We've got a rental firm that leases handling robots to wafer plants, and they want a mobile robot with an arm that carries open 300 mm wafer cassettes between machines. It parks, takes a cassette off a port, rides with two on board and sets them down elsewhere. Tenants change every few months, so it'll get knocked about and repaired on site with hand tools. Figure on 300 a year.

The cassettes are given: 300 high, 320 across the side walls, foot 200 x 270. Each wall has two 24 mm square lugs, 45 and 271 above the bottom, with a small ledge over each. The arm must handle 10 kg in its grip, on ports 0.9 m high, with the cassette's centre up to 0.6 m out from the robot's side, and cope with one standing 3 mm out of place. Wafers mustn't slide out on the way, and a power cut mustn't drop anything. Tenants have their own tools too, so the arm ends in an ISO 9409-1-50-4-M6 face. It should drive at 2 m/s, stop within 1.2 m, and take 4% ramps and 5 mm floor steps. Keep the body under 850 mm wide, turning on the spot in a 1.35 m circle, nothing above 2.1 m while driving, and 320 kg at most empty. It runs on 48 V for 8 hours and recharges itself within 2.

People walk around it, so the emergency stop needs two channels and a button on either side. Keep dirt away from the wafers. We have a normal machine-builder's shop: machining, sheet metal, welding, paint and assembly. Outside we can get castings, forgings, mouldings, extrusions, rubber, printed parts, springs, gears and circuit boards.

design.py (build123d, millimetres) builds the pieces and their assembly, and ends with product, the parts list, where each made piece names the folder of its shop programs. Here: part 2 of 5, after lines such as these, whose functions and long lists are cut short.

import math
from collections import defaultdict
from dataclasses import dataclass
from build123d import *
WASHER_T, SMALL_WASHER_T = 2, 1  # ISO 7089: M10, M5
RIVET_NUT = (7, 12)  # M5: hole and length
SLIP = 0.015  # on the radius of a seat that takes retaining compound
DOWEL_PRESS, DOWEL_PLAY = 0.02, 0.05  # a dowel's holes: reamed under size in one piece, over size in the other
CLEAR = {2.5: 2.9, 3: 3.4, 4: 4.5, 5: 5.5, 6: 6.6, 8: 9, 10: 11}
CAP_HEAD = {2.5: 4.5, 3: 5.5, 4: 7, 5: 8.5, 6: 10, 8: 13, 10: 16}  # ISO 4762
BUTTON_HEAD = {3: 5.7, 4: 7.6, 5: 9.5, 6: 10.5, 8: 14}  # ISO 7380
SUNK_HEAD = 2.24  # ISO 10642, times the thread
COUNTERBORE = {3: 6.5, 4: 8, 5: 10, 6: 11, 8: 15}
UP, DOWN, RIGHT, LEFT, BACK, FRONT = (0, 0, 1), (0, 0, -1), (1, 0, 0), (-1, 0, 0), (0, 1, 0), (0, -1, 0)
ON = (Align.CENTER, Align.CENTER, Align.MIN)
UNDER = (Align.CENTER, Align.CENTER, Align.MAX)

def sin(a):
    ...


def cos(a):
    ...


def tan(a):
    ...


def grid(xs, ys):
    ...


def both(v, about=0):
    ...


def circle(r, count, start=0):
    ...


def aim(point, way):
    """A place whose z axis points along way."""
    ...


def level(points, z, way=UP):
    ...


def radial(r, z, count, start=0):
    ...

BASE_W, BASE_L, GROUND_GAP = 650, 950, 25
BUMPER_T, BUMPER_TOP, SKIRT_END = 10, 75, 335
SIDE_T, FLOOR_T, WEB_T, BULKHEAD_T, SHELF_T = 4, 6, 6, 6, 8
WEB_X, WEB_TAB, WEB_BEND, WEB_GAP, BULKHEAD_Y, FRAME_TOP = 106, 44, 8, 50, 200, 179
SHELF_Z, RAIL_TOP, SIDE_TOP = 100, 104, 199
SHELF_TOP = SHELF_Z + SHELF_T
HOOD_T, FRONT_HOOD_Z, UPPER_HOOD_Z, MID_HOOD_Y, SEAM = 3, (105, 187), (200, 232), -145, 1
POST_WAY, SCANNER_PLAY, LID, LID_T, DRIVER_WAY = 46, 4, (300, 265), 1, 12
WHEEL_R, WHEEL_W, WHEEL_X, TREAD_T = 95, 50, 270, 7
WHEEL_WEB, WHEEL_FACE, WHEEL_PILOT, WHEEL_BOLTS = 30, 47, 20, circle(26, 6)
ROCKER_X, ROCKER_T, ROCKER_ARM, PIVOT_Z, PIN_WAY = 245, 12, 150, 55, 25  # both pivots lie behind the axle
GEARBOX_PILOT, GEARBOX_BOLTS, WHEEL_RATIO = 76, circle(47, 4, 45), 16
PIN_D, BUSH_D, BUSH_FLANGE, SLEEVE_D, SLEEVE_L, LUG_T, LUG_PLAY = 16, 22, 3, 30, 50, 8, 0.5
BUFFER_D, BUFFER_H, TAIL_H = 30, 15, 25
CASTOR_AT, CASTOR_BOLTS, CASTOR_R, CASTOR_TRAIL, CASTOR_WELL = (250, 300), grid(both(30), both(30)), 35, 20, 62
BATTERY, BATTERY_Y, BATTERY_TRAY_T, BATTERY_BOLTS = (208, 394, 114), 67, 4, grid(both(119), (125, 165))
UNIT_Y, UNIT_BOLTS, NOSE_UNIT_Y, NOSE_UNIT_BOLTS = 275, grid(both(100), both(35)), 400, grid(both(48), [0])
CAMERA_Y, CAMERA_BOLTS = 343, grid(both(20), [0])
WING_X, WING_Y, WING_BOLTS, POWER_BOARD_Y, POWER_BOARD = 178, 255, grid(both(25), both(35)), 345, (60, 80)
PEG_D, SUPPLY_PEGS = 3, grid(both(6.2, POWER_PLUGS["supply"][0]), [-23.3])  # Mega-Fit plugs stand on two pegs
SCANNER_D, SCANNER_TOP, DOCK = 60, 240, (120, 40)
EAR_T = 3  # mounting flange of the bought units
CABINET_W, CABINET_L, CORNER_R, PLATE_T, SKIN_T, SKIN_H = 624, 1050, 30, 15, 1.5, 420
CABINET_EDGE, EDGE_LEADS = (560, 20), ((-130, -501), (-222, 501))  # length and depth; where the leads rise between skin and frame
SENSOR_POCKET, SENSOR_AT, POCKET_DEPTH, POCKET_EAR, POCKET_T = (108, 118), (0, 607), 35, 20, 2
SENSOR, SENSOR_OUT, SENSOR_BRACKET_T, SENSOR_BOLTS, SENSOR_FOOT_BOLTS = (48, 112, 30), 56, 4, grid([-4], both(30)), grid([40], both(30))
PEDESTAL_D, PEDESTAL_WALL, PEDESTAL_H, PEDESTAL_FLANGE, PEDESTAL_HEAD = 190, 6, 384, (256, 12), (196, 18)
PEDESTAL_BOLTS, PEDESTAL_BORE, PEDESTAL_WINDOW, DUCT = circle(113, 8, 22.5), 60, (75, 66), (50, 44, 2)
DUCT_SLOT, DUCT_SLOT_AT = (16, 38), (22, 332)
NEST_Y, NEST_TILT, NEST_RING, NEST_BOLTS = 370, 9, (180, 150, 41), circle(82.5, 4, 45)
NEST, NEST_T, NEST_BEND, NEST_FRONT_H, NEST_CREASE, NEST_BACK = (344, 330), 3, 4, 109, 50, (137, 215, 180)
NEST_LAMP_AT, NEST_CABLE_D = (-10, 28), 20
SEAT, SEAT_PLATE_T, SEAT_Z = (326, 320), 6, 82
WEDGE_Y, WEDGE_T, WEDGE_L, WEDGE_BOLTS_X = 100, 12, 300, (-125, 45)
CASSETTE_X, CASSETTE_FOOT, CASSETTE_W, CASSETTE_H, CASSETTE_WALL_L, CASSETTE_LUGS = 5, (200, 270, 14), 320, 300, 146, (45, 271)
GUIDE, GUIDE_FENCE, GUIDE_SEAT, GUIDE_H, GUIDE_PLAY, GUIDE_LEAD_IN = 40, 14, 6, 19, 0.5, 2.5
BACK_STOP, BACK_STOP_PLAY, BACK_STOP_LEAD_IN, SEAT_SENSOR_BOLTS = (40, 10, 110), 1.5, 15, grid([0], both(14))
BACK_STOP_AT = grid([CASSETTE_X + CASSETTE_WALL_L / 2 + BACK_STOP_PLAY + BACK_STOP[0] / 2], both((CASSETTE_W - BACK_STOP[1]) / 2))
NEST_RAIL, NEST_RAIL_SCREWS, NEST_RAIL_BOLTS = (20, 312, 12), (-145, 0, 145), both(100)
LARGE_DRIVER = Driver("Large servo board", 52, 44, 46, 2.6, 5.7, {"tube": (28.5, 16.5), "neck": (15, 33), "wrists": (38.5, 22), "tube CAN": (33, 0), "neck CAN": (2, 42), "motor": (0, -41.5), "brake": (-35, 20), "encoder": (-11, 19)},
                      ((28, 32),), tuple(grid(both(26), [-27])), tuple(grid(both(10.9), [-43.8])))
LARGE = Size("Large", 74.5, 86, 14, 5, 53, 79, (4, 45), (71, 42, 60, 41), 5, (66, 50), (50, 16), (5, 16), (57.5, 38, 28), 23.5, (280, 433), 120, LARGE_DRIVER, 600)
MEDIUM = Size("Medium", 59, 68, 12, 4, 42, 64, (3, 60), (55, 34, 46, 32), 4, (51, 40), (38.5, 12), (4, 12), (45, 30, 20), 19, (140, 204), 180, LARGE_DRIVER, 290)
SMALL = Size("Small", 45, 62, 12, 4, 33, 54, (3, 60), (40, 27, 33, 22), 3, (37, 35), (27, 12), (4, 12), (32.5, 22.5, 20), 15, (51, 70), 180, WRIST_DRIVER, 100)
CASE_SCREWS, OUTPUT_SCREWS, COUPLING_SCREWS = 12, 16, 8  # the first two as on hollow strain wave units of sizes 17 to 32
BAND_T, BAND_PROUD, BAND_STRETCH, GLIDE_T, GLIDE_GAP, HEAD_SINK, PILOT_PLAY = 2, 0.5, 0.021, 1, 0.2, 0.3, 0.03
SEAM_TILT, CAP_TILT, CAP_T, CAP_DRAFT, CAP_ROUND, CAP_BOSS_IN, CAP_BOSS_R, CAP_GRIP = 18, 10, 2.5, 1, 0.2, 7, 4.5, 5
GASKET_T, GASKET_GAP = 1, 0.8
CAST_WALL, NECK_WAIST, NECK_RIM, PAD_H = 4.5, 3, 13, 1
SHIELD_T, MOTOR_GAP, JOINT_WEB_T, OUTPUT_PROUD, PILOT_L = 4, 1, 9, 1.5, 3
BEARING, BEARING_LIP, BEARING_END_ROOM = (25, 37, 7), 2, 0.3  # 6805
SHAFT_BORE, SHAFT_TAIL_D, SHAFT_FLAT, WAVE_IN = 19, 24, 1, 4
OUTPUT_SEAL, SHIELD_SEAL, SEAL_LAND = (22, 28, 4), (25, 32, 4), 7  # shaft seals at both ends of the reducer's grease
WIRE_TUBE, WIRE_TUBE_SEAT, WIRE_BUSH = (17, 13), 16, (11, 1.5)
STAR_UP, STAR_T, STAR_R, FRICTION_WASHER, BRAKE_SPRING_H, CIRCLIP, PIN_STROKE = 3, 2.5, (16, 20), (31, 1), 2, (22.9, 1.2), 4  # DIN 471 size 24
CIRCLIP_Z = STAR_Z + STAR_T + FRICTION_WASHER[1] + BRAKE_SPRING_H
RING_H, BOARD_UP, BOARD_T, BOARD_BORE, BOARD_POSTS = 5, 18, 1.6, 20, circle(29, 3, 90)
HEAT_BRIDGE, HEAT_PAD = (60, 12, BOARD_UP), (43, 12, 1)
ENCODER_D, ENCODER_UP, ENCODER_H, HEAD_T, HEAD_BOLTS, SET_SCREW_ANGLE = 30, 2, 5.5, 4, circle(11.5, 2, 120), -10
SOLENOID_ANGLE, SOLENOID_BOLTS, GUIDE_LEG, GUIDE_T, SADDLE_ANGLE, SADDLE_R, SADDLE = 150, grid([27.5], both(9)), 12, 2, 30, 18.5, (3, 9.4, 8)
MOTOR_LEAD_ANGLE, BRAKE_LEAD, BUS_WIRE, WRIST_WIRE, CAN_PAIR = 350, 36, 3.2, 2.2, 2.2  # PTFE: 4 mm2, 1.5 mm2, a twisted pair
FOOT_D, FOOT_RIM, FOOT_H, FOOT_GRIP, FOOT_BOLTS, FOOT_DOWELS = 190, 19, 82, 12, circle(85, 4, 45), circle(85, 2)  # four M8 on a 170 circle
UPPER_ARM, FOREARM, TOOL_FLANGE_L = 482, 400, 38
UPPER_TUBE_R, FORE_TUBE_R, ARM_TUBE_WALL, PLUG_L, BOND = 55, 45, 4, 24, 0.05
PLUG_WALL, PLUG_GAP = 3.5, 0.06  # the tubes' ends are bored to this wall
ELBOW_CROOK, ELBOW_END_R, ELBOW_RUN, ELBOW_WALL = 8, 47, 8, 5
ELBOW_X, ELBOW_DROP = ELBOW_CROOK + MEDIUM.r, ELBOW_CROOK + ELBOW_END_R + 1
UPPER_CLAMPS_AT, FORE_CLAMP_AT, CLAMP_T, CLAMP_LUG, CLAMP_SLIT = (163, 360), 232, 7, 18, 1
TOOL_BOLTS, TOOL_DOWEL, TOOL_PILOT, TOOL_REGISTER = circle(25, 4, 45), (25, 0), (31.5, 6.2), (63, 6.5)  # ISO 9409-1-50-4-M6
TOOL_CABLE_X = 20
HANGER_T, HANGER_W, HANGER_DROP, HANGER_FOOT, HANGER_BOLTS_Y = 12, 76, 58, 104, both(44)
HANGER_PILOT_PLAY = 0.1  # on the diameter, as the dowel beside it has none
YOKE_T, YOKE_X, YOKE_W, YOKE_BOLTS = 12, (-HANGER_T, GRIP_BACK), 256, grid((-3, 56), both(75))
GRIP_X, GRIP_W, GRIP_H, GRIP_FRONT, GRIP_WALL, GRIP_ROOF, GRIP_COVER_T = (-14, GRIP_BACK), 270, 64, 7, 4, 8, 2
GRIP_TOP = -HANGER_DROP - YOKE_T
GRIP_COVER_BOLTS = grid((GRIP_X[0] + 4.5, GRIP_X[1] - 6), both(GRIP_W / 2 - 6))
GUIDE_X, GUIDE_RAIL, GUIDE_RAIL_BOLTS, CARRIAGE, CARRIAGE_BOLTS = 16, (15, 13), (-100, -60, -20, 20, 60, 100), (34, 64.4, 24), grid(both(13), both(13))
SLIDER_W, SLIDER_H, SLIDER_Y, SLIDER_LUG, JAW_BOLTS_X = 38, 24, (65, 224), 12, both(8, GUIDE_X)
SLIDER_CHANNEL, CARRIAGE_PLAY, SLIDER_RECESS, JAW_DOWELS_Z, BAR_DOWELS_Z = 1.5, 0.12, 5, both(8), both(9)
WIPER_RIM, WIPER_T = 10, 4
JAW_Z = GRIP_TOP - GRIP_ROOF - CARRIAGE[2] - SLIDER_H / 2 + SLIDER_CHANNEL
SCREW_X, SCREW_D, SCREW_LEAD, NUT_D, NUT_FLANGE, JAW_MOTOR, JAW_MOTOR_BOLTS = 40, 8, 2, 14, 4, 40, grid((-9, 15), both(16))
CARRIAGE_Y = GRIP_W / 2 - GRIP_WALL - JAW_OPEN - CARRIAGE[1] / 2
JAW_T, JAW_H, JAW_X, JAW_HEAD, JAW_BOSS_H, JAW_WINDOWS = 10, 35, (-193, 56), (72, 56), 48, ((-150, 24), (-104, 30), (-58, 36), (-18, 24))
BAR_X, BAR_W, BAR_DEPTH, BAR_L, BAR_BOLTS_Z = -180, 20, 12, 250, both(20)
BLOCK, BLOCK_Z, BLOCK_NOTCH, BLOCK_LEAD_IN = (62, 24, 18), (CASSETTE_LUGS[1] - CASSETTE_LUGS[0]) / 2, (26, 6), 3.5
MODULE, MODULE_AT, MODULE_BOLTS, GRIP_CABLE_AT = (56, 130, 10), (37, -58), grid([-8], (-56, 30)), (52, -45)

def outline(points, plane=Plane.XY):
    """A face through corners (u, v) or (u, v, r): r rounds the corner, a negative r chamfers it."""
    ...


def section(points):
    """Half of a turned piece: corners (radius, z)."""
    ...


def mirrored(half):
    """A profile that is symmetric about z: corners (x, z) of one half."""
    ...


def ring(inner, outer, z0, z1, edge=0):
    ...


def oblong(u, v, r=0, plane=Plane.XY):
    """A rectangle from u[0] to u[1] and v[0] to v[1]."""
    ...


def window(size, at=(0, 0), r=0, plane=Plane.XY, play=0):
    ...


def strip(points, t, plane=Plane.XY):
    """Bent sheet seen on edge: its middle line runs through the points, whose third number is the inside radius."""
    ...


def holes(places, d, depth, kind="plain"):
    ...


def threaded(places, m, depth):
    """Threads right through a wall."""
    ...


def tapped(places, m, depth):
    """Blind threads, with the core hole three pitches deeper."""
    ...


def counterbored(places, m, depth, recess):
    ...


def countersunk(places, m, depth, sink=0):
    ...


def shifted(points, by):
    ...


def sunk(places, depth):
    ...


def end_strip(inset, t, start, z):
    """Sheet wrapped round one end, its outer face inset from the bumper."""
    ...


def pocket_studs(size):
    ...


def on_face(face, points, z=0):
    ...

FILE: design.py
def make_pocket(size, sensor):
    """A recess behind a skin, drawn from the skin's inner face."""
    t, mid, relief = POCKET_T, POCKET_T / 2, 2 * POCKET_T + 0.5
    x, y, floor = size[0] / 2 + mid, size[1] / 2 + mid, -POCKET_DEPTH - mid
    with BuildPart() as pocket:
        extrude(strip([(-x - POCKET_EAR, -mid), (-x, -mid, t), (-x, floor, t), (x, floor, t), (x, -mid, t), (x + POCKET_EAR, -mid)], t, Plane.XZ), y + mid - relief, both=True)
        extrude(strip([(-y, -0.5), (-y, floor, t), (y, floor, t), (y, -0.5)], t, Plane.YZ), x + mid - relief, both=True)
        holes(level(pocket_studs(size), 0), CLEAR[4], t)
        holes(level([(0, 0)], -POCKET_DEPTH), 12 if sensor else 22.5, t)
        if sensor:
            holes(level(SENSOR_FOOT_BOLTS, -POCKET_DEPTH), CLEAR[4], t)
    return pocket.part


def make_sensor_bracket():
    """Drawn from the floor of its recess."""
    t, riser = SENSOR_BRACKET_T, SENSOR[0] / 2 - 3
    top = POCKET_DEPTH + SKIN_T + SENSOR_OUT - SENSOR[2]
    with BuildPart() as bracket:
        extrude(strip([(SENSOR_POCKET[0] / 2 - 5, t / 2), (riser, t / 2, t), (riser, top - t / 2, t), (-riser, top - t / 2)], t, Plane.XZ), 45, both=True)
        threaded(level(SENSOR_FOOT_BOLTS, t), 4, t)
        holes(level(SENSOR_BOLTS, top), CLEAR[4], t)
        holes(level([(-4, 0)], top), 12, t)
    return bracket.part


# ---------------------------------------------------------------- Pedestal
def make_pedestal_flange():
    d, t = PEDESTAL_FLANGE
    with BuildPart() as flange:
        Cylinder(d / 2, t, align=ON)
        holes(level([(0, 0)], t), 2 * PEDESTAL_BORE + 40, t)
        countersunk(level(PEDESTAL_BOLTS, t), 10, t)
    return flange.part


def make_pedestal_tube():
    w, h = PEDESTAL_WINDOW
    with BuildPart() as tube:
        revolve(ring(PEDESTAL_D / 2 - PEDESTAL_WALL, PEDESTAL_D / 2, 0, PEDESTAL_H))
        extrude(oblong(both(w / 2), (PEDESTAL_H - h, PEDESTAL_H + 20), 6, Plane.YZ), -PEDESTAL_D, mode=Mode.SUBTRACT)
    return tube.part


def make_pedestal_panel():
    """Closes the connector window from inside."""
    with BuildPart() as panel:
        extrude(window((PEDESTAL_WINDOW[0] + 5, PEDESTAL_WINDOW[1] + 8), r=1), -3)
    return panel.part


def make_pedestal_head():
    d, t = PEDESTAL_HEAD
    with BuildPart() as head:
        revolve(ring(PEDESTAL_BORE / 2, d / 2, 0, t, 1))
        threaded(level(FOOT_BOLTS, t), 8, t)
        holes(level(FOOT_DOWELS, t), 6 - DOWEL_PRESS, 13, "reamed")
    return head.part


def duct_foot():
    return math.sqrt((PEDESTAL_D / 2) ** 2 - (DUCT[0] / 2 - DUCT[2]) ** 2)


def make_pedestal_duct():
    """Guards an outside tool hose where it climbs the pedestal."""
    w, depth, t = DUCT
    x, y = depth - t / 2, (w - t) / 2
    with BuildPart() as duct:
        extrude(strip([(0, -y), (x, -y, t), (x, y, t), (0, y)], t), PEDESTAL_H)
        extrude(window(DUCT_SLOT, DUCT_SLOT_AT, 3, Plane.XZ), w, both=True, mode=Mode.SUBTRACT)
    return duct.part


# ---------------------------------------------------------------- Nests: drawn leaning toward +x
SEAT_PLANE = Plane(Pos(0, 0, SEAT_Z) * Rot(0, NEST_TILT, 0))
WEDGE_BOLTS = grid(WEDGE_BOLTS_X, both(WEDGE_Y))
GUIDE_BOLT = GUIDE_FENCE / 2


def guide_places():
    """The four corner guides on the seat plate, each drawn from the corner of the cassette's foot."""
    x, y = CASSETTE_FOOT[0] / 2 + GUIDE_PLAY, CASSETTE_FOOT[1] / 2 + GUIDE_PLAY
    return [Pos(CASSETTE_X + u * x, v * y) * Rot(0, 0, 90 * k) for k, (u, v) in enumerate([(1, 1), (-1, 1), (-1, -1), (1, -1)])]


def guide_bolts(z):
    return level([(GUIDE_BOLT, -14), (-14, GUIDE_BOLT)], z)


def back_stop_bolts(at=(0, 0)):
    return shifted(grid(both(12), [0]), at)


def nest_rail_place():
    """On the seat plate's low edge, against the tray's leaning back."""
    back = (SEAT_PLANE.location.inverse() * Pos((NEST[0] - NEST_T) / 2, 0, NEST_CREASE)).position.X - NEST_T / 2
    return Pos(back, 0, 0)


def nest_rail_screws(x):
    return [aim((x, y, NEST_RAIL[2] / 2), RIGHT) for y in NEST_RAIL_SCREWS]


def nest_rail_bolts(z):
    return level(grid([5 - NEST_RAIL[0]], NEST_RAIL_BOLTS), z, DOWN)


def make_nest_ring():
    d, bore, h = NEST_RING
    with BuildPart() as support:
        revolve(ring(bore / 2, d / 2, 0, h, 0.5))
        holes(level(NEST_BOLTS, h), CLEAR[6], h)
    return support.part


def make_nest_tray():
    t, mid, bend, relief = NEST_T, NEST_T / 2, NEST_BEND, NEST_T + NEST_BEND + 0.5
    x, y = NEST[0] / 2 - mid, NEST[1] / 2 - mid
    shoulder, top, tongue = NEST_BACK
    back, low, half = Plane(Pos(x, 0, NEST_CREASE) * Rot(0, NEST_TILT - 90, 0)), shoulder - NEST_CREASE, y + mid - relief
    edge = [(top, NEST[1], 0), (low - 12, NEST[1], 0), (low - 12, half, 0), (low, half, 6), (low, tongue / 2, 3), (top - NEST_CREASE, tongue / 2, 6)]
    with BuildPart() as tray:
        extrude(strip([(-y, NEST_FRONT_H), (-y, mid, bend), (y, mid, bend), (y, NEST_FRONT_H)], t, Plane.YZ), x + mid - relief, both=True)
        split(bisect_by=SEAT_PLANE, keep=Keep.BOTTOM)
        extrude(strip([(-x, NEST_FRONT_H), (-x, mid, bend), (x, mid, bend), (x, NEST_CREASE, bend), (x + (top - NEST_CREASE) * tan(NEST_TILT), top)], t, Plane.XZ), y + mid - relief, both=True)
        extrude(outline(edge + [(u, -v, r) for u, v, r in edge[::-1]], back), t, both=True, mode=Mode.SUBTRACT)
        holes(level(NEST_BOLTS, t), CLEAR[6], t)
        holes(level(WEDGE_BOLTS, t), CLEAR[5], t)
        holes(level([(0, 0)], t), NEST_CABLE_D, t)
        holes([aim((NEST_LAMP_AT[0], NEST[1] / 2, NEST_LAMP_AT[1]), BACK)], 16.5, t)
        holes([SEAT_PLANE.location * nest_rail_place() * at for at in nest_rail_screws(t)], 5, t, "drilled")
    return tray.part


def make_nest_wedge():
    """Drawn in the nest's frame, on its middle plane."""
    x = WEDGE_L / 2
    height = lambda u: SEAT_Z - SEAT_PLATE_T / cos(NEST_TILT) - u * tan(NEST_TILT)
    with BuildPart() as wedge:
        extrude(outline([(-x, NEST_T), (x, NEST_T), (x, height(x)), (-x, height(-x))], Plane.XZ), WEDGE_T / 2, both=True)
        extrude(outline([(-105, 18, 8), (25, 18, 8), (25, height(25) - 16, 8), (-105, height(-105) - 16, 8)], Plane.XZ), WEDGE_T, both=True, mode=Mode.SUBTRACT)
        tapped(level(grid(WEDGE_BOLTS_X, [0]), NEST_T, DOWN) + on_face(SEAT_PLANE, grid(WEDGE_BOLTS_X, [0]), -SEAT_PLATE_T), 5, 12)
    return wedge.part


def make_seat_plate():
    with BuildPart() as seat:
        extrude(window(SEAT, r=5), -SEAT_PLATE_T)
        countersunk(level(WEDGE_BOLTS, 0), 5, SEAT_PLATE_T)
        threaded([place * bolt for place in guide_places() for bolt in guide_bolts(0)], 4, SEAT_PLATE_T)
        holes(level([p for at in BACK_STOP_AT for p in back_stop_bolts(at)], 0), CLEAR[5], SEAT_PLATE_T)
        holes([nest_rail_place() * at for at in nest_rail_bolts(-SEAT_PLATE_T)], CLEAR[4], SEAT_PLATE_T)
        threaded(level(SEAT_SENSOR_BOLTS, 0), 3, SEAT_PLATE_T)
        holes(level([(0, 0)], 0), 12, SEAT_PLATE_T)
    return seat.part


def guide_pocket(z):
    return oblong((-GUIDE, 0), (-GUIDE, 0), 5, Plane.XY.offset(z))


def make_nest_guide():
    """Its lead-in takes up the cassette's play in the jaws."""
    near = GUIDE_FENCE - GUIDE
    with BuildPart() as guide:
        extrude(oblong((near, GUIDE_FENCE), (near, GUIDE_FENCE), 3), GUIDE_H)
        extrude(guide_pocket(GUIDE_SEAT), GUIDE_H, mode=Mode.SUBTRACT)
        extrude(guide_pocket(GUIDE_H - GUIDE_LEAD_IN), GUIDE_LEAD_IN, taper=-45, mode=Mode.SUBTRACT)
        counterbored(guide_bolts(GUIDE_H), 4, GUIDE_H, 5)
    return guide.part


def make_back_stop():
    """Stands behind a side wall of the cassette, and catches it if it is knocked."""
    length, t, height = BACK_STOP
    with BuildPart() as stop:
        extrude(outline([(-length / 2, 0), (length / 2, 0), (length / 2, height, 3), (6 - length / 2, height), (-length / 2, height - BACK_STOP_LEAD_IN)], Plane.XZ), t / 2, both=True)
        tapped(level(back_stop_bolts(), 0, DOWN), 5, 13)
    return stop.part


def make_nest_rail():
    """Ties the tray's back to the seat plate; drawn from the face that lies against the back."""
    with BuildPart() as rail:
        Box(*NEST_RAIL, align=(Align.MAX, Align.CENTER, Align.MIN))
        tapped(nest_rail_screws(0), 4, 10)
        threaded(nest_rail_bolts(0), 4, NEST_RAIL[2])
    return rail.part


# ---------------------------------------------------------------- Arm: the coupling between a joint and the next link
# A socket is drawn from its floor, with z toward the spigot that it takes. Radial screws draw the two together, and a band covers them.
def coupling_screws(s, r):
    return radial(r, s.skirt / 2, COUPLING_SCREWS, 180 / COUPLING_SCREWS)


def case_bolts(s, z, way=DOWN):
    return level(circle(s.case_bolts[0], CASE_SCREWS, 180 / CASE_SCREWS), z, way)


def skirt_edge(s):
    """Corners of a socket's skirt, from the shoulder outside to the floor inside."""
    return [(s.r, 0), (s.r - BAND_T, 0), (s.r - BAND_T, s.skirt, -0.3), (s.spigot, s.skirt, -0.5), (s.spigot, 0)]


def neck_place(s):
    return Plane((s.neck, 0, 0), x_dir=UP, z_dir=RIGHT).location


def seam_plane(s, lift=0.0):
    return Plane(Pos(0, 0, s.seam) * Rot(0, -SEAM_TILT, 0)).offset(lift)


def cap_bosses(s):
    return circle(s.r - CAP_BOSS_IN, *s.cap_screws)


def seam_height(s, x):
    return s.seam + x * tan(SEAM_TILT)


def housing_bore(s):
    """Corners of the turned inside, from the front face to the rear of the web."""
    seat, stator, floor = s.reducer[0], s.stator[0] + BOND, s.web - JOINT_WEB_T
    shoulder, race, lip = s.shield + SHIELD_T, BEARING[1] / 2 + SLIP, BEARING[1] / 2 - 2
    return [(seat + 0.5, -s.front), (seat, 0.5 - s.front), (seat, shoulder), (stator, shoulder, -0.5), (stator, floor - MOTOR_GAP), (stator - 3, floor - MOTOR_GAP), (stator - 3, floor),
            (race, floor, -0.5), (race, s.web - BEARING_LIP), (lip, s.web - BEARING_LIP), (lip, s.web)]


def housing_skin(s, stock=0.0):
    """Barrel and neck as one solid, with stock on the front face and the seam."""
    with BuildPart() as skin:
        revolve(ring(0, s.r, -s.front - stock, 2 * s.r))
        split(bisect_by=seam_plane(s, stock), keep=Keep.BOTTOM)
        revolve(outline([(0, 0), (0, s.r - NECK_WAIST), (s.neck, s.r), (s.neck, 0)]), Axis.X)
    return skin.part


def housing_room(s, stock=0.0, reach=1.0):
    """The cored chamber behind the web and its way into the neck, less the ribs that take the cap's screws."""
    floor = s.web - PAD_H
    with BuildPart() as room:
        revolve(outline([(0, 0), (0, s.r - NECK_RIM), (s.neck + reach, s.r - NECK_RIM), (s.neck + reach, 0)]), Axis.X)
        revolve(section([(0, -s.front), (s.r - 1, -s.front), (s.r - 1, floor - 14), (s.stator[0] + CAST_WALL + 1, floor - 3), (s.stator[0] + CAST_WALL + 1, floor), (0, floor)]), mode=Mode.SUBTRACT)
        revolve(ring(0, s.r - CAST_WALL, floor, seam_height(s, s.r) + reach))
        revolve(ring(0, s.driver.pad_r, floor, s.web + stock), mode=Mode.SUBTRACT)
        with Locations(*level(cap_bosses(s), floor)):
            Cylinder(CAP_BOSS_R, 2 * s.r, align=ON, mode=Mode.SUBTRACT)
    return room.part


def solenoid_bolts(s):
    return [Rot(0, 0, SOLENOID_ANGLE) * place for place in level(SOLENOID_BOLTS, s.web)]


def motor_lead(s):
    return circle((s.stator[0] - 3 + s.stator[1]) / 2, 1, MOTOR_LEAD_ANGLE)[0]


def cap_threads(s):
    """Spot faces in the slanted seam."""
    return [Pos(x, y, seam_height(s, x) - 1.5) for x, y in cap_bosses(s)]


def make_housing(s):
    with BuildPart() as housing:
        add(housing_skin(s))
        add(housing_room(s), mode=Mode.SUBTRACT)
        revolve(neck_place(s) * section(skirt_edge(s)[1:]), Axis.X)
        revolve(section([(0, -s.front), *housing_bore(s), (0, s.web)]), mode=Mode.SUBTRACT)
        tapped(case_bolts(s, s.shield + SHIELD_T), s.bolt, 12)
        tapped(level([*BOARD_POSTS, *s.driver.props, *s.driver.bridge], s.web), 3, 6.2)
        tapped(solenoid_bolts(s), 2.5, 5.5)
        holes(level([motor_lead(s)], s.web), 7, JOINT_WEB_T + MOTOR_GAP, "drilled")
        holes([place * Pos(0, 0, 4) for place in cap_threads(s)], 4, 4, "counterbore")
        tapped(cap_threads(s), 3, 8)
        countersunk([neck_place(s) * place for place in coupling_screws(s, s.r - BAND_T)], s.coupling[0], s.skirt_wall + 0.5, HEAD_SINK)
    return housing.part


def cap_dome(s, wall=0.0):
    """The solid under the cap's outer face, or with wall under its inner one; it reaches below the seam."""
    low = seam_height(s, -s.r) - 5
    with BuildPart() as dome:
        revolve(section([(0, low), (s.r - wall + 5 * tan(CAP_DRAFT), low), (s.r - wall - (2 * s.r - low - 5) * tan(CAP_DRAFT), 2 * s.r), (0, 2 * s.r)]))
        split(bisect_by=Plane(Pos(0, 0, s.top) * Rot(0, -CAP_TILT, 0)).offset(-wall), keep=Keep.BOTTOM)
        fillet(dome.faces().sort_by(Axis.Z)[-1].edges(), s.r * CAP_ROUND - wall)
    return dome.part


def cap_seats(s):
    return [place * Pos(0, 0, 1.5 + CAP_GRIP) for place in cap_threads(s)]


def cap_room(s):
    with BuildPart() as room:
        add(cap_dome(s, CAP_T))
        with Locations(*sunk(cap_seats(s), 10)):
            Cone(CAP_BOSS_R + 0.4, CAP_BOSS_R + 0.4 + 70 * tan(1), 70, align=ON, mode=Mode.SUBTRACT)
    return room.part


def cap_wells(s):
    """The screws' wells and holes."""
    with BuildPart() as wells:
        with Locations(*cap_seats(s)):
            Cone(3, 3 + 70 * tan(1), 70, align=ON)
            Cone(CLEAR[3] / 2, CLEAR[3] / 2 + 8 * tan(1), 8, align=UNDER)
    return wells.part


def make_cap(s):
    with BuildPart() as cap:
        add(cap_dome(s))
        add(cap_room(s), mode=Mode.SUBTRACT)
        split(bisect_by=seam_plane(s, GASKET_GAP), keep=Keep.TOP)
        add(cap_wells(s), mode=Mode.SUBTRACT)
    return cap.part


def make_gasket(s):
    """Drawn flat on the seam."""
    eyes, long = [(x / cos(SEAM_TILT), y) for x, y in cap_bosses(s)], 1 / cos(SEAM_TILT)
    with BuildPart() as gasket:
        with BuildSketch():
            Ellipse((s.r - 0.5) * long, s.r - 0.5)
            Ellipse((s.r - CAST_WALL) * long, s.r - CAST_WALL, mode=Mode.SUBTRACT)
            with Locations(*eyes):
                Circle(CAP_BOSS_R + 0.5)
                Circle(2, mode=Mode.SUBTRACT)
        extrude(amount=GASKET_T)
    return gasket.part


def make_shield(s):
    """Carries the front bearing, which is bonded clear of its seat's floor, and toward the reducer a shaft seal; the reducer's screws clamp it."""
    race, top, seat, collar = BEARING[1] / 2 + SLIP, BEARING_LIP + BEARING[2], SHIELD_SEAL[1] / 2, -SHIELD_SEAL[2]
    floor = BEARING_LIP - BEARING_END_ROOM
    with BuildPart() as shield:
        revolve(section([(seat - 1, 0), (seat, 0), (seat, collar, -0.5), (seat + 3, collar, -0.3), (seat + 3, 0), (s.reducer[0] - PILOT_PLAY, 0, -0.3), (s.reducer[0] - PILOT_PLAY, SHIELD_T, -0.5),
                         (race + 3, SHIELD_T), (race + 3, top, -0.3), (race, top, -0.5), (race, floor), (seat - 1, floor)]))
        holes(case_bolts(s, SHIELD_T, UP), CLEAR[s.bolt], SHIELD_T)
    return shield.part


def shaft_stations(s):
    """Along the rotor shaft: the wave generator's end, the two bearing shoulders, the brake's shoulder, the circlip's groove, its tail."""
    groove = s.web + CIRCLIP_Z
    return WAVE_IN - s.front, s.shield + BEARING_LIP + BEARING[2], s.web - JOINT_WEB_T, s.web + STAR_UP, groove, groove + CIRCLIP[1] + RING_H


def wave_length(s):
    return s.reducer[1] - WAVE_IN - SHIELD_SEAL[2] - 2


def rotor_outline(s):
    nose_z, front, rear, star, _, tail = shaft_stations(s)
    bore, land, journal, step, end = SHAFT_BORE / 2, OUTPUT_SEAL[0] / 2, BEARING[0] / 2 + 0.005, 14, SHAFT_TAIL_D / 2
    return section([(bore, nose_z - SEAL_LAND, -0.3), (land, nose_z - SEAL_LAND, -0.5), (land, nose_z), (journal, nose_z, -0.5), (journal, front), (step, front), (step, front + 1), (s.hub_r - 0.03, front + 1, -0.3),
                    (s.hub_r - 0.03, rear - 1, -0.3), (step, rear - 1), (step, rear), (journal, rear), (journal, star), (end, star), (end, tail, -0.5), (bore, tail, -0.3)])


def make_rotor_shaft(s):
    nose_z, _, _, star, groove, tail = shaft_stations(s)
    with BuildPart() as shaft:
        revolve(rotor_outline(s))
        revolve(ring(CIRCLIP[0] / 2, SHAFT_TAIL_D, groove - 0.1, groove + CIRCLIP[1]), mode=Mode.SUBTRACT)
        with Locations((BEARING[0] / 2 + 0.005 - SHAFT_FLAT, 0, nose_z)):  # flat for the wave generator
            Box(5, 20, wave_length(s), align=(Align.MIN, Align.CENTER, Align.MIN), mode=Mode.SUBTRACT)
        with Locations((SHAFT_TAIL_D / 2 - SHAFT_FLAT, 0, star)):  # flat for the friction washers and the encoder ring
            Box(5, 20, tail - star, align=(Align.MIN, Align.CENTER, Align.MIN), mode=Mode.SUBTRACT)
    return shaft.part


def flat_bore(r, flat, z0, z1):
    """A bore with one flat, cut through the piece in hand."""
    with BuildSketch(Plane.XY.offset(z0), mode=Mode.PRIVATE) as bore:
        Circle(r)
        split(bisect_by=Plane.YZ.offset(flat), keep=Keep.BOTTOM)
    extrude(bore.sketch, z1 - z0, dir=UP, mode=Mode.SUBTRACT)


def make_brake_star():
    """The solenoid's pin drops between its six points, whose flanks are radial. It is free on the shaft, and slips between two sprung washers if the pin drops at speed."""
    root, tip = STAR_R
    corners = [(r * cos(a + da), r * sin(a + da), 0.8) for a in range(SOLENOID_ANGLE + 30, SOLENOID_ANGLE + 390, 60) for r, da in ((root, -9), (tip, -9), (tip, 9), (root, 9))]
    with BuildPart() as star:
        extrude(outline(corners), STAR_T)
        holes(level([(0, 0)], STAR_T), SHAFT_TAIL_D + 0.3, STAR_T)
    return star.part


def make_friction_washer():
    """Keyed to the rotor. A pair, at friction 0.25 on a radius of 14, holds 7 N mm for each newton of the spring."""
    d, t = FRICTION_WASHER
    with BuildPart() as washer:
        Cylinder(d / 2, t, align=ON)
        flat_bore(SHAFT_TAIL_D / 2 + 0.1, SHAFT_TAIL_D / 2 - SHAFT_FLAT + 0.1, 0, t)
    return washer.part


def output_bolts(s, z):
    return level(circle(s.out_bolts[0], OUTPUT_SCREWS, 180 / OUTPUT_SCREWS), z, DOWN)


def seal_floor(s):
    """Height in the output flange of the shaft seal's shoulder."""
    return s.band - OUTPUT_PROUD + PILOT_L - OUTPUT_SEAL[2]


def make_output_flange(s):
    """Drawn from the floor of the socket that it enters. The rotor's nose runs in its seal."""
    t, pilot, bore, seat, floor = s.band - OUTPUT_PROUD, s.reducer[3] + 0.3 - 0.02, WIRE_TUBE_SEAT / 2, OUTPUT_SEAL[1] / 2, seal_floor(s)
    with BuildPart() as flange:
        revolve(section([(bore, 0, -0.5), (s.spigot - PILOT_PLAY, 0, -0.5), (s.spigot - PILOT_PLAY, t, -0.3), (pilot, t), (pilot, t + PILOT_L, -0.5), (seat, t + PILOT_L, -0.5), (seat, floor), (seat - 1.5, floor),
                         (seat - 1.5, floor - 1.5), (bore, floor - 1.5, -0.3)]))
        counterbored(output_bolts(s, 0), s.bolt, t, s.bolt + 0.5)
        tapped(coupling_screws(s, s.spigot), s.coupling[0], s.coupling[1] - 2)
    return flange.part


def board_top(s):
    return s.web + BOARD_UP + BOARD_T


def tube_end(s):
    return board_top(s) + GUIDE_LEG + GUIDE_T + 1


def tube_shoulders(s):
    return seal_floor(s) - 1.5, s.out + board_top(s) + ENCODER_UP


def make_wire_tube(s):
    """Turns with the output and guards the wires from the rotor. The absolute encoder's ring stands on its upper shoulder."""
    outside, bore, seat = WIRE_TUBE[0] / 2, WIRE_TUBE[1] / 2, WIRE_TUBE_SEAT / 2 - SLIP
    (low, high), length = tube_shoulders(s), s.out + tube_end(s)
    with BuildPart() as tube:
        revolve(section([(bore, 2, -0.3), (seat, 2, -0.4), (seat, low), (outside, low), (outside, high), (seat, high), (seat, length, -0.4), (bore, length, -0.3)]))
    return tube.part


def make_cable_guide():
    """Holds the board down, carries the encoder's head, and has a saddle to which the wires are tied."""
    with BuildPart() as guide:
        with BuildSketch(Plane.XY.offset(GUIDE_LEG)):
            Circle(ENCODER_D / 2)
            for x, y in BOARD_POSTS:
                SlotCenterPoint((x / 2, y / 2), (x, y), 8)
            add(Rot(0, 0, SADDLE_ANGLE) * oblong((0, SADDLE_R + 2.5), both(SADDLE[1] / 2), 0.5))
            Circle(WIRE_TUBE_SEAT / 2 + 0.3, mode=Mode.SUBTRACT)
            with Locations(*HEAD_BOLTS):
                Circle(CLEAR[2.5] / 2, mode=Mode.SUBTRACT)
        extrude(amount=GUIDE_T)
        extrude(Rot(0, 0, SADDLE_ANGLE) * window(SADDLE[:2], (SADDLE_R, 0), 0.5, Plane.XY.offset(GUIDE_LEG + GUIDE_T)), SADDLE[2], taper=1)
        with Locations(*BOARD_POSTS):
            Cone(3.2, 3.2 + GUIDE_LEG * tan(1), GUIDE_LEG, align=ON)
            Cone(CLEAR[3] / 2, CLEAR[3] / 2 + 0.2, GUIDE_LEG + GUIDE_T, align=ON, mode=Mode.SUBTRACT)
    return guide.part


def make_servo_board(s):
    """One board serves the wrists, a larger one the other joints. The scallops pass the smaller housing's ribs, the notch the brake's lead."""
    driver = s.driver
    with BuildPart() as board:
        with BuildSketch():
            Circle(driver.r)
            split(bisect_by=Plane.YZ.offset(driver.flat), keep=Keep.BOTTOM)
            with Locations(*cap_bosses(s)):
                Circle(CAP_BOSS_R + 1.5, mode=Mode.SUBTRACT)
            with Locations(*circle(driver.r, 1, SOLENOID_ANGLE)):
                Circle(4, mode=Mode.SUBTRACT)
            Circle(BOARD_BORE / 2, mode=Mode.SUBTRACT)
            with Locations(*BOARD_POSTS, *driver.props, *driver.bridge):
                Circle(1.6, mode=Mode.SUBTRACT)
        extrude(amount=BOARD_T)
        if driver.pegs:
            holes(level(driver.pegs, BOARD_T), PEG_D, BOARD_T)
    return board.part


def heat_pad_seat():
    return oblong(both(HEAT_PAD[0] / 2 + 0.5), both(HEAT_BRIDGE[1] + 4), 5.5, Plane.XY.offset(BOARD_UP - HEAT_PAD[2]))


def make_heat_bridge():
    """Leads the transistors' heat from under the large board into the housing's web."""
    with BuildPart() as bridge:
        Box(*HEAT_BRIDGE, align=ON)
        extrude(heat_pad_seat(), HEAT_PAD[2], mode=Mode.SUBTRACT)
        holes(level([(x, 0) for x, _ in LARGE_DRIVER.bridge], BOARD_UP), CLEAR[3], BOARD_UP)
    return bridge.part


def make_power_board():
    with BuildPart() as board:
        extrude(window(POWER_BOARD, r=2), BOARD_T)
        holes(level(WING_BOLTS, BOARD_T), 3.2, BOARD_T)
        holes(level(SUPPLY_PEGS, BOARD_T), PEG_D, BOARD_T)
    return board.part


def make_band(s):
    """It is stretched 2% over the skirt."""
    with BuildPart() as band:  # drawn with its free bore
        revolve(ring(s.band_bore, s.r + BAND_PROUD, 0, s.band - 0.3))
    return band.part


def make_glide_ring(s):
    with BuildPart() as glide:
        revolve(ring(s.spigot + 0.3, s.band_bore - 0.2, 0, GLIDE_T))
    return glide.part


# ---------------------------------------------------------------- Arm: links
def foot_recesses():
    return [Rot(0, 0, a) * oblong((LARGE.r + 1, FOOT_D / 2 + 14), both(9), 8.5, Plane.XY.offset(FOOT_GRIP - FOOT_H)) for a in range(45, 360, 90)]


def make_foot():
    """Drawn from the floor of its socket."""
    s, r, z = LARGE, FOOT_D / 2, -FOOT_H
    with BuildPart() as foot:
        revolve(section([(r - 22, z, -1), (r, z, -1), (r, z + FOOT_RIM, 12), (s.r, -8, 20), *skirt_edge(s), (s.r - NECK_RIM - 2, 0, -0.5), (s.r - NECK_RIM - 2, -12), (r - 22, z + 40)]))
        holes(level(FOOT_BOLTS, z + FOOT_GRIP), CLEAR[8], FOOT_GRIP)
        extrude(foot_recesses(), FOOT_H, mode=Mode.SUBTRACT)
        holes(level(FOOT_DOWELS, z, DOWN), 6 + DOWEL_PLAY, 9, "reamed")
        countersunk(coupling_screws(s, s.r - BAND_T), s.coupling[0], s.skirt_wall + 0.5, HEAD_SINK)
    return foot.part


def plug_screws(r, z):
    return radial(r, z, 4, 45)


def make_collar(s, tube_r, length):
    """Joins a neck to a link's tube: a spigot, a flare, and a plug that is bonded and screwed."""
    plug, spigot = tube_r - PLUG_WALL - PLUG_GAP, s.spigot - PILOT_PLAY
    bore, end, rim = tube_r - 13, length + PLUG_L, s.band + 5
    flare = [(s.r, s.band, -0.3), (s.r, rim), (tube_r, length - 2), (tube_r, length)] if tube_r < s.r else [(s.r, s.band, -0.3), (s.r, length)]
    inside = [(bore, length - 6), (spigot - 11, s.band)] if spigot - 11 > bore + 2 else []
    mouth = spigot - 11 if inside else min(bore, spigot - 11)
    with BuildPart() as collar:
        revolve(section([(mouth, 0, -0.5), (spigot, 0, -0.5), (spigot, s.band), *flare, (plug, length), (plug, end, -1), (bore if inside else mouth, end, -0.5), *inside]))
        threaded(coupling_screws(s, s.spigot), s.coupling[0], s.spigot - mouth + 1)
        threaded(plug_screws(plug, length + PLUG_L / 2), 4, plug - min(bore, mouth) + 1)
    return collar.part


def make_arm_tube(r, length):
    """Drawn tube is too far from round for a bonded plug, so both ends are faced and bored."""
    seat, bore, depth = r - PLUG_WALL, r - ARM_TUBE_WALL, PLUG_L + 1
    with BuildPart() as tube:
        revolve(section([(seat, 0, -0.5), (r, 0), (r, length), (seat, length, -0.5), (seat, length - depth), (bore, length - depth), (bore, depth), (seat, depth)]))
        countersunk(plug_screws(r, PLUG_L / 2) + plug_screws(r, length - PLUG_L / 2), 4, ARM_TUBE_WALL + 0.5, HEAD_SINK)
    return tube.part


ELBOW_END = Plane((ELBOW_X + ELBOW_RUN, 0, -ELBOW_DROP), x_dir=BACK, z_dir=RIGHT)


def elbow_bend(wall=0.0):
    """The quarter turn, narrowing from the joint to the forearm."""
    rounds = []
    for angle in range(0, 91, 15):
        r = MEDIUM.r + (ELBOW_END_R - MEDIUM.r) * (1 - cos(2 * angle)) / 2
        centre = (ELBOW_X - (ELBOW_CROOK + r) * cos(angle), 0, -1 - (ELBOW_CROOK + r) * sin(angle))
        rounds.append(Wire.make_circle(r - wall, Plane(centre, x_dir=(cos(angle), 0, sin(angle)), z_dir=(sin(angle), 0, -cos(angle)))))
    return Solid.make_loft(rounds)


def elbow_room(reach=1.0):
    """The cored way through the elbow."""
    mouth, bore = MEDIUM.r - 11, ELBOW_END_R - ELBOW_WALL - 10
    with BuildPart() as room:
        add(elbow_bend(ELBOW_WALL))
        split(bisect_by=Plane.XY.offset(-ELBOW_WALL), keep=Keep.BOTTOM)
        revolve(ring(0, mouth, -ELBOW_WALL, reach))
        revolve(ELBOW_END.location * ring(0, bore, -ELBOW_RUN, PLUG_L + reach), Axis(ELBOW_END.origin, RIGHT))
    return room.part


def make_elbow():
    """Drawn from the floor of its socket; the forearm leaves along +x."""
    s, plug = MEDIUM, FORE_TUBE_R - PLUG_WALL - PLUG_GAP
    with BuildPart() as elbow:
        add(elbow_bend())
        revolve(section([(0, -1), (s.r, -1), *skirt_edge(s), (0, 0)]))
        revolve(ELBOW_END.location * section([(0, -ELBOW_RUN), (ELBOW_END_R, -ELBOW_RUN), (ELBOW_END_R, 0), (plug, 0), (plug, PLUG_L, -0.5), (0, PLUG_L)]), Axis(ELBOW_END.origin, RIGHT))
        add(elbow_room(), mode=Mode.SUBTRACT)
        countersunk(coupling_screws(s, s.r - BAND_T), s.coupling[0], s.skirt_wall + 0.5, HEAD_SINK)
        threaded([ELBOW_END.location * place for place in plug_screws(plug, PLUG_L / 2)], 4, 10)
    return elbow.part


def make_tool_flange():
    """Drawn from the floor of its socket; x points to the dowel."""
    s, z = SMALL, -TOOL_FLANGE_L
    (pilot, pilot_depth), (register, register_l) = TOOL_PILOT, TOOL_REGISTER
    with BuildPart() as flange:
        revolve(section([(0, z + pilot_depth), (pilot / 2, z + pilot_depth), (pilot / 2, z, -1), (register / 2 - 0.01, z, -1), (register / 2 - 0.01, z + register_l), (s.r, z + register_l, -3), *skirt_edge(s),
                         (s.r - 9, 0, -0.5), (s.r - 9, z + 15, 1), (0, z + 15)]))
        tapped(level(TOOL_BOLTS, z, DOWN), 6, 8)
        holes(level([TOOL_DOWEL], z, DOWN), 6, 9, "reamed")
        holes([aim((-s.r, 0, z + TOOL_CABLE_X), LEFT)], 6.5, 10)
        countersunk(coupling_screws(s, s.r - BAND_T), s.coupling[0], s.skirt_wall + 0.5, HEAD_SINK)
    return flange.part


def clamp_screw(clamp, side=1):
    return aim((-clamp[0] - CLAMP_T - CLAMP_LUG + 6, side * (CLAMP_T + CLAMP_SLIT), 0), (0, side, 0))

def make_hose_clamp(clamp):
    """A slit collar with an eye through which a tool hose slides."""
    r, w, reach, eye = clamp
    with BuildPart() as collar:
        with BuildSketch():
            Circle(r + CLAMP_T)
            with Locations((reach, 0)):
                Circle(eye + CLAMP_T - 1)
            add(oblong((-r - CLAMP_T - CLAMP_LUG, reach), both(CLAMP_T + CLAMP_SLIT), 2))
            offset(amount=6.5)
            offset(amount=-6.5)
        extrude(amount=w / 2, both=True)
        holes(level([(0, 0)], w / 2), 2 * r, w)
        holes(level([(reach, 0)], w / 2), 2 * eye, w)
        extrude(oblong((-2 * r, 0), both(CLAMP_SLIT)), w, both=True, mode=Mode.SUBTRACT)
        holes([clamp_screw(clamp)], CLEAR[4], 2 * (CLAMP_T + CLAMP_SLIT))
    return collar.part


# ---------------------------------------------------------------- Gripper
def make_hanger():
    """Drawn on the tool flange's face, x toward the dowel. Its pilot enters the flange's 31.5 bore, its foot the yoke's notch."""
    half = [(HANGER_W / 2, HANGER_W / 2, 30), (-HANGER_DROP, HANGER_W / 2, 6.5), (-HANGER_DROP, HANGER_FOOT / 2, 1), (GRIP_TOP, HANGER_FOOT / 2, 0)]
    with BuildPart() as hanger:
        extrude(outline(half + [(x, -y, r) for x, y, r in half[::-1]]), -HANGER_T)
        Cylinder((TOOL_PILOT[0] - HANGER_PILOT_PLAY) / 2, 4, align=ON)
        holes(level([(0, 0)], 4), 22, HANGER_T + 4)
        counterbored(level(TOOL_BOLTS, -HANGER_T, DOWN), 6, HANGER_T, 6)
        holes(level([TOOL_DOWEL], 0), 6 - DOWEL_PRESS, HANGER_T, "reamed")
        holes(hanger_bolts(), CLEAR[6], HANGER_T)
    return hanger.part


def hanger_bolts():
    return level(grid([GRIP_TOP + YOKE_T / 2], HANGER_BOLTS_Y), -HANGER_T, DOWN)


def make_yoke():
    with BuildPart() as yoke:
        extrude(oblong(YOKE_X, both(YOKE_W / 2), 5), YOKE_T)
        extrude(oblong((-2 * HANGER_T, 0), both(HANGER_FOOT / 2 + 6.5), 6.5), YOKE_T, mode=Mode.SUBTRACT)
        tapped([aim((0, y, YOKE_T / 2), LEFT) for y in HANGER_BOLTS_Y], 6, 16)
        counterbored(level(YOKE_BOLTS, YOKE_T), 5, YOKE_T, 5.5)
        threaded(level(shifted(MODULE_BOLTS, MODULE_AT), YOKE_T), 3, YOKE_T)
        holes(level([GRIP_CABLE_AT], YOKE_T), 8, YOKE_T)
    return yoke.part


def make_gripper_housing():
    """Drawn from its top, open below."""
    inner_x, inner_y, boss = (GRIP_X[0] + GRIP_FRONT, GRIP_X[1] - GRIP_WALL), GRIP_W / 2 - GRIP_WALL, 12
    corners = [(inner_x[0], -inner_y, 6.5), (inner_x[1] - boss, -inner_y, 6.5), (inner_x[1], boss - inner_y, 6.5)]
    bottom = Plane.XY.offset(-GRIP_H)
    with BuildPart() as housing:
        extrude(oblong(GRIP_X, both(GRIP_W / 2), 4), -GRIP_H)
        extrude(outline(corners + [(x, -y, r) for x, y, r in corners[::-1]], bottom), GRIP_H - GRIP_ROOF, mode=Mode.SUBTRACT)
        extrude(oblong(both(SLIDER_W / 2 + 1, GUIDE_X), both(GRIP_W), 0, bottom), GRIP_H + JAW_Z - GRIP_TOP + SLIDER_H / 2 + 1, mode=Mode.SUBTRACT)
        threaded(level(YOKE_BOLTS, 0), 5, GRIP_ROOF)
        counterbored(level(grid([GUIDE_X], GUIDE_RAIL_BOLTS), 0), 4, GRIP_ROOF, 4.5)
        counterbored(level(shifted(JAW_MOTOR_BOLTS, (SCREW_X, 0)), 0), 4, GRIP_ROOF, 4.5)
        holes(level([GRIP_CABLE_AT], 0), 8, GRIP_ROOF)
        tapped(level(GRIP_COVER_BOLTS, -GRIP_H, DOWN), 3, 8)
    return housing.part


def make_gripper_cover():
    with BuildPart() as cover:
        extrude(oblong(GRIP_X, both(GRIP_W / 2), 4), -GRIP_COVER_T)
        holes(level(GRIP_COVER_BOLTS, 0), CLEAR[3], GRIP_COVER_T)
    return cover.part


def slider_channel(z):
    """The carriage lies in it, and takes the jaw's moment on its sides."""
    return oblong(both((CARRIAGE[0] + CARRIAGE_PLAY) / 2, GUIDE_X), (SLIDER_Y[0] - 12, CARRIAGE_Y + CARRIAGE[1] / 2 + 6), 5.5, Plane.XY.offset(z))


def make_slider():
    """Drawn on the jaws' middle plane; turned over, it serves the other jaw."""
    (x0, x1), (y0, y1), lug, floor = both(SLIDER_W / 2, GUIDE_X), SLIDER_Y, SLIDER_Y[0] + SLIDER_LUG, SLIDER_H / 2 - SLIDER_CHANNEL
    bolts = shifted(CARRIAGE_BOLTS, (GUIDE_X, CARRIAGE_Y))
    with BuildPart() as slider:
        extrude(outline([(x0, y0), (SCREW_X + 12, y0, 2), (SCREW_X + 12, lug, 2), (x1, lug, 6), (x1, y1), (x0, y1)]), SLIDER_H / 2, both=True)
        extrude([slider_channel(floor), slider_channel(-SLIDER_H / 2)], SLIDER_CHANNEL, mode=Mode.SUBTRACT)
        counterbored(level(bolts, floor), 4, 2 * floor, SLIDER_RECESS)
        holes(level(bolts, -floor, DOWN), COUNTERBORE[4], SLIDER_RECESS, "counterbore")
        holes([aim((SCREW_X, y0, 0), FRONT)], NUT_D, SLIDER_LUG + 6, "reamed")
        with Locations(aim((SCREW_X, lug + 6, 0), BACK)):  # the drill's point
            Cone(NUT_D / 2 - 0.1, 0, 0.3 * NUT_D, align=ON, mode=Mode.SUBTRACT)
        tapped([aim((x, y1, 0), BACK) for x in JAW_BOLTS_X], 6, 16)
        holes([aim((GUIDE_X, y1, z), BACK) for z in JAW_DOWELS_Z], 4 - DOWEL_PRESS, 9, "reamed")
    return slider.part


def make_jaw_wiper():
    """Lies on the slider all round. With the jaws open, the carriage's channel comes 2 out of the housing, and the wiper still reaches past it."""
    with BuildPart() as wiper:
        extrude(window((SLIDER_W, SLIDER_H), r=3, play=WIPER_RIM), WIPER_T)
        extrude(window((SLIDER_W, SLIDER_H), play=0.02), WIPER_T, mode=Mode.SUBTRACT)
    return wiper.part


def make_jaw_arm():
    """Drawn flat, its outer face on top."""
    (tip, heel), h, (head_l, head_h) = JAW_X, JAW_H / 2, JAW_HEAD
    x0, x1 = both(SLIDER_W / 2, GUIDE_X)
    top = [(heel, h, 3), (x1, h, 4.2), (x1, JAW_BOSS_H / 2, 2), (x0, JAW_BOSS_H / 2, 2), (x0, h, 4.2), (tip + head_l, h, 5), (tip + head_l, head_h / 2, 3), (tip, head_h / 2, 3)]
    with BuildPart() as arm:
        extrude(outline(top + [(x, -y, r) for x, y, r in top[::-1]]), JAW_T)
        extrude([window((length, 16), (x, 0), 5) for x, length in JAW_WINDOWS], JAW_T, mode=Mode.SUBTRACT)
        counterbored(level(grid(JAW_BOLTS_X, [0]), JAW_T), 6, JAW_T, 6)
        holes(level(grid([GUIDE_X], JAW_DOWELS_Z) + grid([BAR_X], BAR_DOWELS_Z), JAW_T), 4 + DOWEL_PLAY, JAW_T, "reamed")
        counterbored(level(grid([BAR_X], BAR_BOLTS_Z), JAW_T), 5, JAW_T, 5)
    return arm.part


def block_bolts():
    return grid([0], both(6))


def make_jaw_bar():
    with BuildPart() as bar:
        Box(BAR_W, BAR_L, BAR_DEPTH, align=UNDER)
        threaded(level(grid([0], BAR_BOLTS_Z), 0), 5, BAR_DEPTH)
        holes(level(grid([0], BAR_DOWELS_Z), 0), 4 - DOWEL_PRESS, 9, "reamed")
        counterbored(level([p for z in both(BLOCK_Z) for p in shifted(block_bolts(), (0, z))], 0), 4, BAR_DEPTH, 4)
    return bar.part


def make_contact_block():
    """Its notch takes a lug of the cassette's wall, and the ledge over the lug lies on its top. The lead-ins take up 4 mm aside or in height."""
    face, notch, lead = -BLOCK[2], BLOCK_NOTCH[0] / 2, BLOCK_LEAD_IN
    with BuildPart() as block:
        extrude(window(BLOCK[:2], r=3), face)
        extrude(mirrored([(notch + lead, face), (notch, face + lead), (notch, face + BLOCK_NOTCH[1])]), BLOCK[1], both=True, mode=Mode.SUBTRACT)
        for y in both(BLOCK[1] / 2):
            extrude(outline([(y, face), (y - math.copysign(lead, y), face), (y, face + lead)], Plane.YZ), BLOCK[0], both=True, mode=Mode.SUBTRACT)
        threaded(level(block_bolts(), 0), 4, BLOCK[2] - BLOCK_NOTCH[1])
    return block.part


# ---------------------------------------------------------------- Bought pieces, to their outside sizes
def hexagon(across_flats, z=0):
    return outline(circle(across_flats / math.sqrt(3), 6), Plane.XY.offset(z))


def make_screw(standard, m, length):
    r, key = m / 2, {2.5: 2, 3: 2.5, 4: 3, 5: 4, 6: 5, 8: 6, 10: 8}[m]
    if standard == "ISO4762":
        top, head = m, [(r, 0), (CAP_HEAD[m] / 2, 0), (CAP_HEAD[m] / 2, m, -0.1 * m)]
    elif standard == "ISO7380":
        top, key, head = 0.55 * m, 0.62 * m, [(r, 0), (BUTTON_HEAD[m] / 2, 0), (BUTTON_HEAD[m] / 2, 0.08 * m), (0.66 * m, 0.55 * m, 0.3 * m)]
    else:
        top, key, head = 0, 0.62 * m, [(r, r - SUNK_HEAD * r), (SUNK_HEAD * r, 0)]
    with BuildPart() as screw:
        revolve(section([(0, -length), (r, -length, -0.1 * m), *head, (0, top)]))
        extrude(hexagon(key, top), -0.35 * m, mode=Mode.SUBTRACT)
    return screw.part


def make_nut(across_flats, m, height):
    with BuildPart() as nut:
        extrude(hexagon(across_flats), height)
        holes(level([(0, 0)], height), m, height)
    return nut.part


def make_round(d, length, bore=0):
    """Dowels, studs and plain rings."""
    with BuildPart() as piece:
        revolve(ring(bore / 2, d / 2, 0, length))
    return piece.part


def make_pillar(m, length):
    """Hexagon spacer with a stud below and a thread in its top."""
    with BuildPart() as pillar:
        extrude(hexagon({3: 5.5, 5: 8}[m]), length)
        Cylinder(m / 2, PILLAR_STUD[m], align=UNDER)
        holes(level([(0, 0)], length), m, 2.4 * m)
    return pillar.part


PILLAR_STUD = {3: 4, 5: 8}
SHORT_PILLAR, FRONT_PILLAR, REAR_PILLAR = UPPER_HOOD_Z[1] - HOOD_T - FRAME_TOP, FRONT_HOOD_Z[1] - HOOD_T - LID_T - SHELF_TOP, UPPER_HOOD_Z[1] - HOOD_T - SMALL_WASHER_T - SHELF_TOP


def make_rivet_nut():
    with BuildPart() as nut:  # without its thin head and the bulge behind the wall
        revolve(ring(2.5, RIVET_NUT[0] / 2, -RIVET_NUT[1], 0))
    return nut.part


def make_e_clip():
    with BuildPart() as clip:
        revolve(ring(6, 11.5, 0, 1.3))
        extrude(outline([(0, -5), (0, 5), (12, 7), (12, -7)]), 1.3, mode=Mode.SUBTRACT)
    return clip.part


def make_bush():
    with BuildPart() as bush:
        revolve(section([(PIN_D / 2 + 0.01, BUSH_FLANGE), (14, BUSH_FLANGE), (14, 0), (BUSH_D / 2 + 0.022, 0), (BUSH_D / 2 + 0.022, -16, -0.5), (PIN_D / 2 + 0.01, -16)]))
    return bush.part


def make_buffer():
    with BuildPart() as buffer:
        Cylinder(BUFFER_D / 2, BUFFER_H, align=ON)
        Cylinder(4, 6, align=UNDER)
    return buffer.part


def make_wheel_motor():
    """400 W servo with brake and encoder on a two-stage planetary gearbox, drawn from its flange."""
    with BuildPart() as case:
        revolve(section([(0, -40), (47.5, -40), (47.5, -10), (54, -10), (54, 0), (GEARBOX_PILOT / 2, 0), (GEARBOX_PILOT / 2, 17, -1), (0, 17)]))
        extrude(window((80, 80), r=10, plane=Plane.XY.offset(-40)), -91)
        revolve(section([(0, -122), (20.3, -122), (20.3, -46), (6.03, -46), (6.03, -20), (20.03, -20), (20.03, 17), (0, 17)]), mode=Mode.SUBTRACT)
        holes(level(GEARBOX_BOLTS, 0), 6, 10)
    return case.part


def make_wheel_rotor():
    with BuildPart() as rotor:
        revolve(section([(0, -121.8), (20, -121.8), (20, -46.2), (6, -46.2), (6, -20.2), (0, -20.2)]))
    return rotor.part


WHEEL_SEAT = WHEEL_X + WHEEL_WEB - ROCKER_X


def make_wheel_output():
    with BuildPart() as output:
        revolve(section([(0, -19.8), (20, -19.8), (20, 17.3), (34, 17.3), (34, WHEEL_SEAT, -1), (WHEEL_PILOT / 2 - 0.02, WHEEL_SEAT), (WHEEL_PILOT / 2 - 0.02, WHEEL_SEAT + 15, -1), (0, WHEEL_SEAT + 15)]))
        holes(level(WHEEL_BOLTS, WHEEL_SEAT), 8, 16)
    return output.part


def make_castor_plate():
    with BuildPart() as plate:
        extrude(window((80, 80), r=8), -8)
        Cylinder(30, 16, align=UNDER)
        revolve(section([(0, -16), (6.05, -16), (6.05, -8), (10.1, -8), (10.1, -3), (0, -3)]), mode=Mode.SUBTRACT)
        holes(level(CASTOR_BOLTS, 0), 8, 8)
    return plate.part


def make_castor_fork():
    axle = CASTOR_R - SHELF_Z
    with BuildPart() as fork:
        revolve(section([(0, -22), (30, -22), (30, -16.1), (6, -16.1), (6, -7.9), (10, -7.9), (10, -3.1), (0, -3.1)]))
        for x in (15.3, -19.3):
            extrude(outline([(-22, -22), (22, -22), (CASTOR_TRAIL + 14, axle - 11, 8), (CASTOR_TRAIL - 10, axle - 11, 8)], Plane.YZ.offset(x)), 4)
        with Locations(aim((0, CASTOR_TRAIL, axle), RIGHT)):
            Cylinder(5, 38.6)
    return fork.part


def make_castor_wheel():
    with BuildPart() as wheel:
        revolve(section([(5.05, -15), (CASTOR_R, -15, 5), (CASTOR_R, 15, 5), (5.05, 15)]))
    return wheel.part


BATTERY_SOCKET, SOCKET_H, DOCK_CONTACTS = (BATTERY[0] / 2 + 14, 235, 202), 6, both(28)


def make_battery():
    """Slide-in pack with a handle, two ears and a socket; drawn in its place."""
    x, y, z = BATTERY_SOCKET
    end, ears = Plane.XZ.offset(-BATTERY_Y - BATTERY[1] / 2), Plane.XZ.offset(-BULKHEAD_Y - BULKHEAD_T)
    with BuildPart() as battery:
        extrude(window(BATTERY[:2], (0, BATTERY_Y), 3, Plane.XY.offset(SHELF_TOP)), BATTERY[2])
        extrude(oblong(both(BATTERY_BOLTS[-1][0] + 9), both(30, (BATTERY_BOLTS[0][1] + BATTERY_BOLTS[1][1]) / 2), 3, ears), -EAR_T)
        extrude(window((48, 24), (y, z), 3, Plane.YZ), x)
        extrude(strip([(-55, end.origin.Y), (-55, end.origin.Y + 35, 8), (55, end.origin.Y + 35, 8), (55, end.origin.Y)], 10, Plane.XY.offset(SHELF_TOP + 50)), 14)
        holes(battery_bolts(), CLEAR[6], EAR_T)
    return battery.part


def battery_bolts():
    return [aim((x, BULKHEAD_Y + BULKHEAD_T + EAR_T, z), BACK) for x, z in BATTERY_BOLTS]


def make_unit(size, bolts, m, fins=0):
    """A cased unit on a flange, with its row of sockets on top."""
    reach = [max(abs(p[k]) for p in bolts) * 2 + 3 * m for k in (0, 1)]
    with BuildPart() as unit:
        extrude(window([max(a, b) for a, b in zip(size, reach)], r=3), EAR_T)
        extrude(window(size[:2], r=4), size[2])
        if fins:
            extrude([window((4, size[1] / 2), (size[0] * ((k + 0.5) / fins - 0.5) * 0.9, size[1] / 5), 0, Plane.XY.offset(size[2])) for k in range(fins)], -8, mode=Mode.SUBTRACT)
        extrude(window((size[0] * 0.8, 12), (0, 10 - size[1] / 2), 1, Plane.XY.offset(size[2])), SOCKET_H)
        holes(level(bolts, EAR_T), CLEAR[m], EAR_T)
    return unit.part


COMPUTER, WHEEL_DRIVE, CONTACTOR, SOUNDER, CONTROLLER = (180, 96, 42), (160, 56, 72), (36, 56, 55), (36, 56, 30), (390, 168, 150)


def make_scanner():
    body = FRONT_HOOD_Z[1] - HOOD_T - 4 - SHELF_TOP
    with BuildPart() as scanner:
        extrude(window((112, 40), r=5), EAR_T)
        extrude(window((76, 76), r=10), body)
        revolve(section([(0, body), (SCANNER_D / 2, body), (SCANNER_D / 2, body + 22), (SCANNER_D / 2 - 4, body + 24), (SCANNER_D / 2, SCANNER_TOP - SHELF_TOP - 8), (SCANNER_D / 2, SCANNER_TOP - SHELF_TOP, 4), (0, SCANNER_TOP - SHELF_TOP)]))
        holes(level(NOSE_UNIT_BOLTS, EAR_T), CLEAR[5], EAR_T)
    return scanner.part


def make_floor_camera():
    with BuildPart() as camera:
        extrude(window((60, 60), r=6), -36)
        Cylinder(14, 48, align=UNDER)
        holes(level(CAMERA_BOLTS, 0), 4, 10)
    return camera.part


DOCK_FACE = BASE_L / 2 - BUMPER_T - NOSE_UNIT_Y


def make_dock_block():
    with BuildPart() as block:
        extrude(oblong(both(DOCK[0] / 2), (-15, DOCK_FACE), 3), DOCK[1])
        counterbored(level(NOSE_UNIT_BOLTS, DOCK[1]), 5, DOCK[1], DOCK[1] - EAR_T)
        holes([aim((x, DOCK_FACE, DOCK[1] / 2), BACK) for x in DOCK_CONTACTS], 10, 25)
    return block.part


def make_dock_contact():
    with BuildPart() as contact:
        extrude(window((40, 26), r=3), 3)
        Cylinder(5.02, 24, align=UNDER)
    return contact.part


def make_bumper():
    """Rubber switching edge with two grooves."""
    height = BUMPER_TOP - GROUND_GAP
    with BuildPart() as bumper:
        extrude(end_strip(0, BUMPER_T, SKIRT_END, 0), height)
        for z in (height / 3 - 1, 2 * height / 3 - 1):
            extrude(end_strip(-1, 3, SKIRT_END - 1, z), 2, mode=Mode.SUBTRACT)
    return bumper.part


def make_cabinet_edge():
    """Rubber switching edge on the end of the cabinet's floor; it stands out past the nests and the latch."""
    x, depth = CABINET_EDGE[0] / 2, CABINET_EDGE[1]
    with BuildPart() as edge:
        extrude(outline([(-x, 0), (x, 0), (x, depth, 10), (-x, depth, 10)]), PLATE_T)
    return edge.part
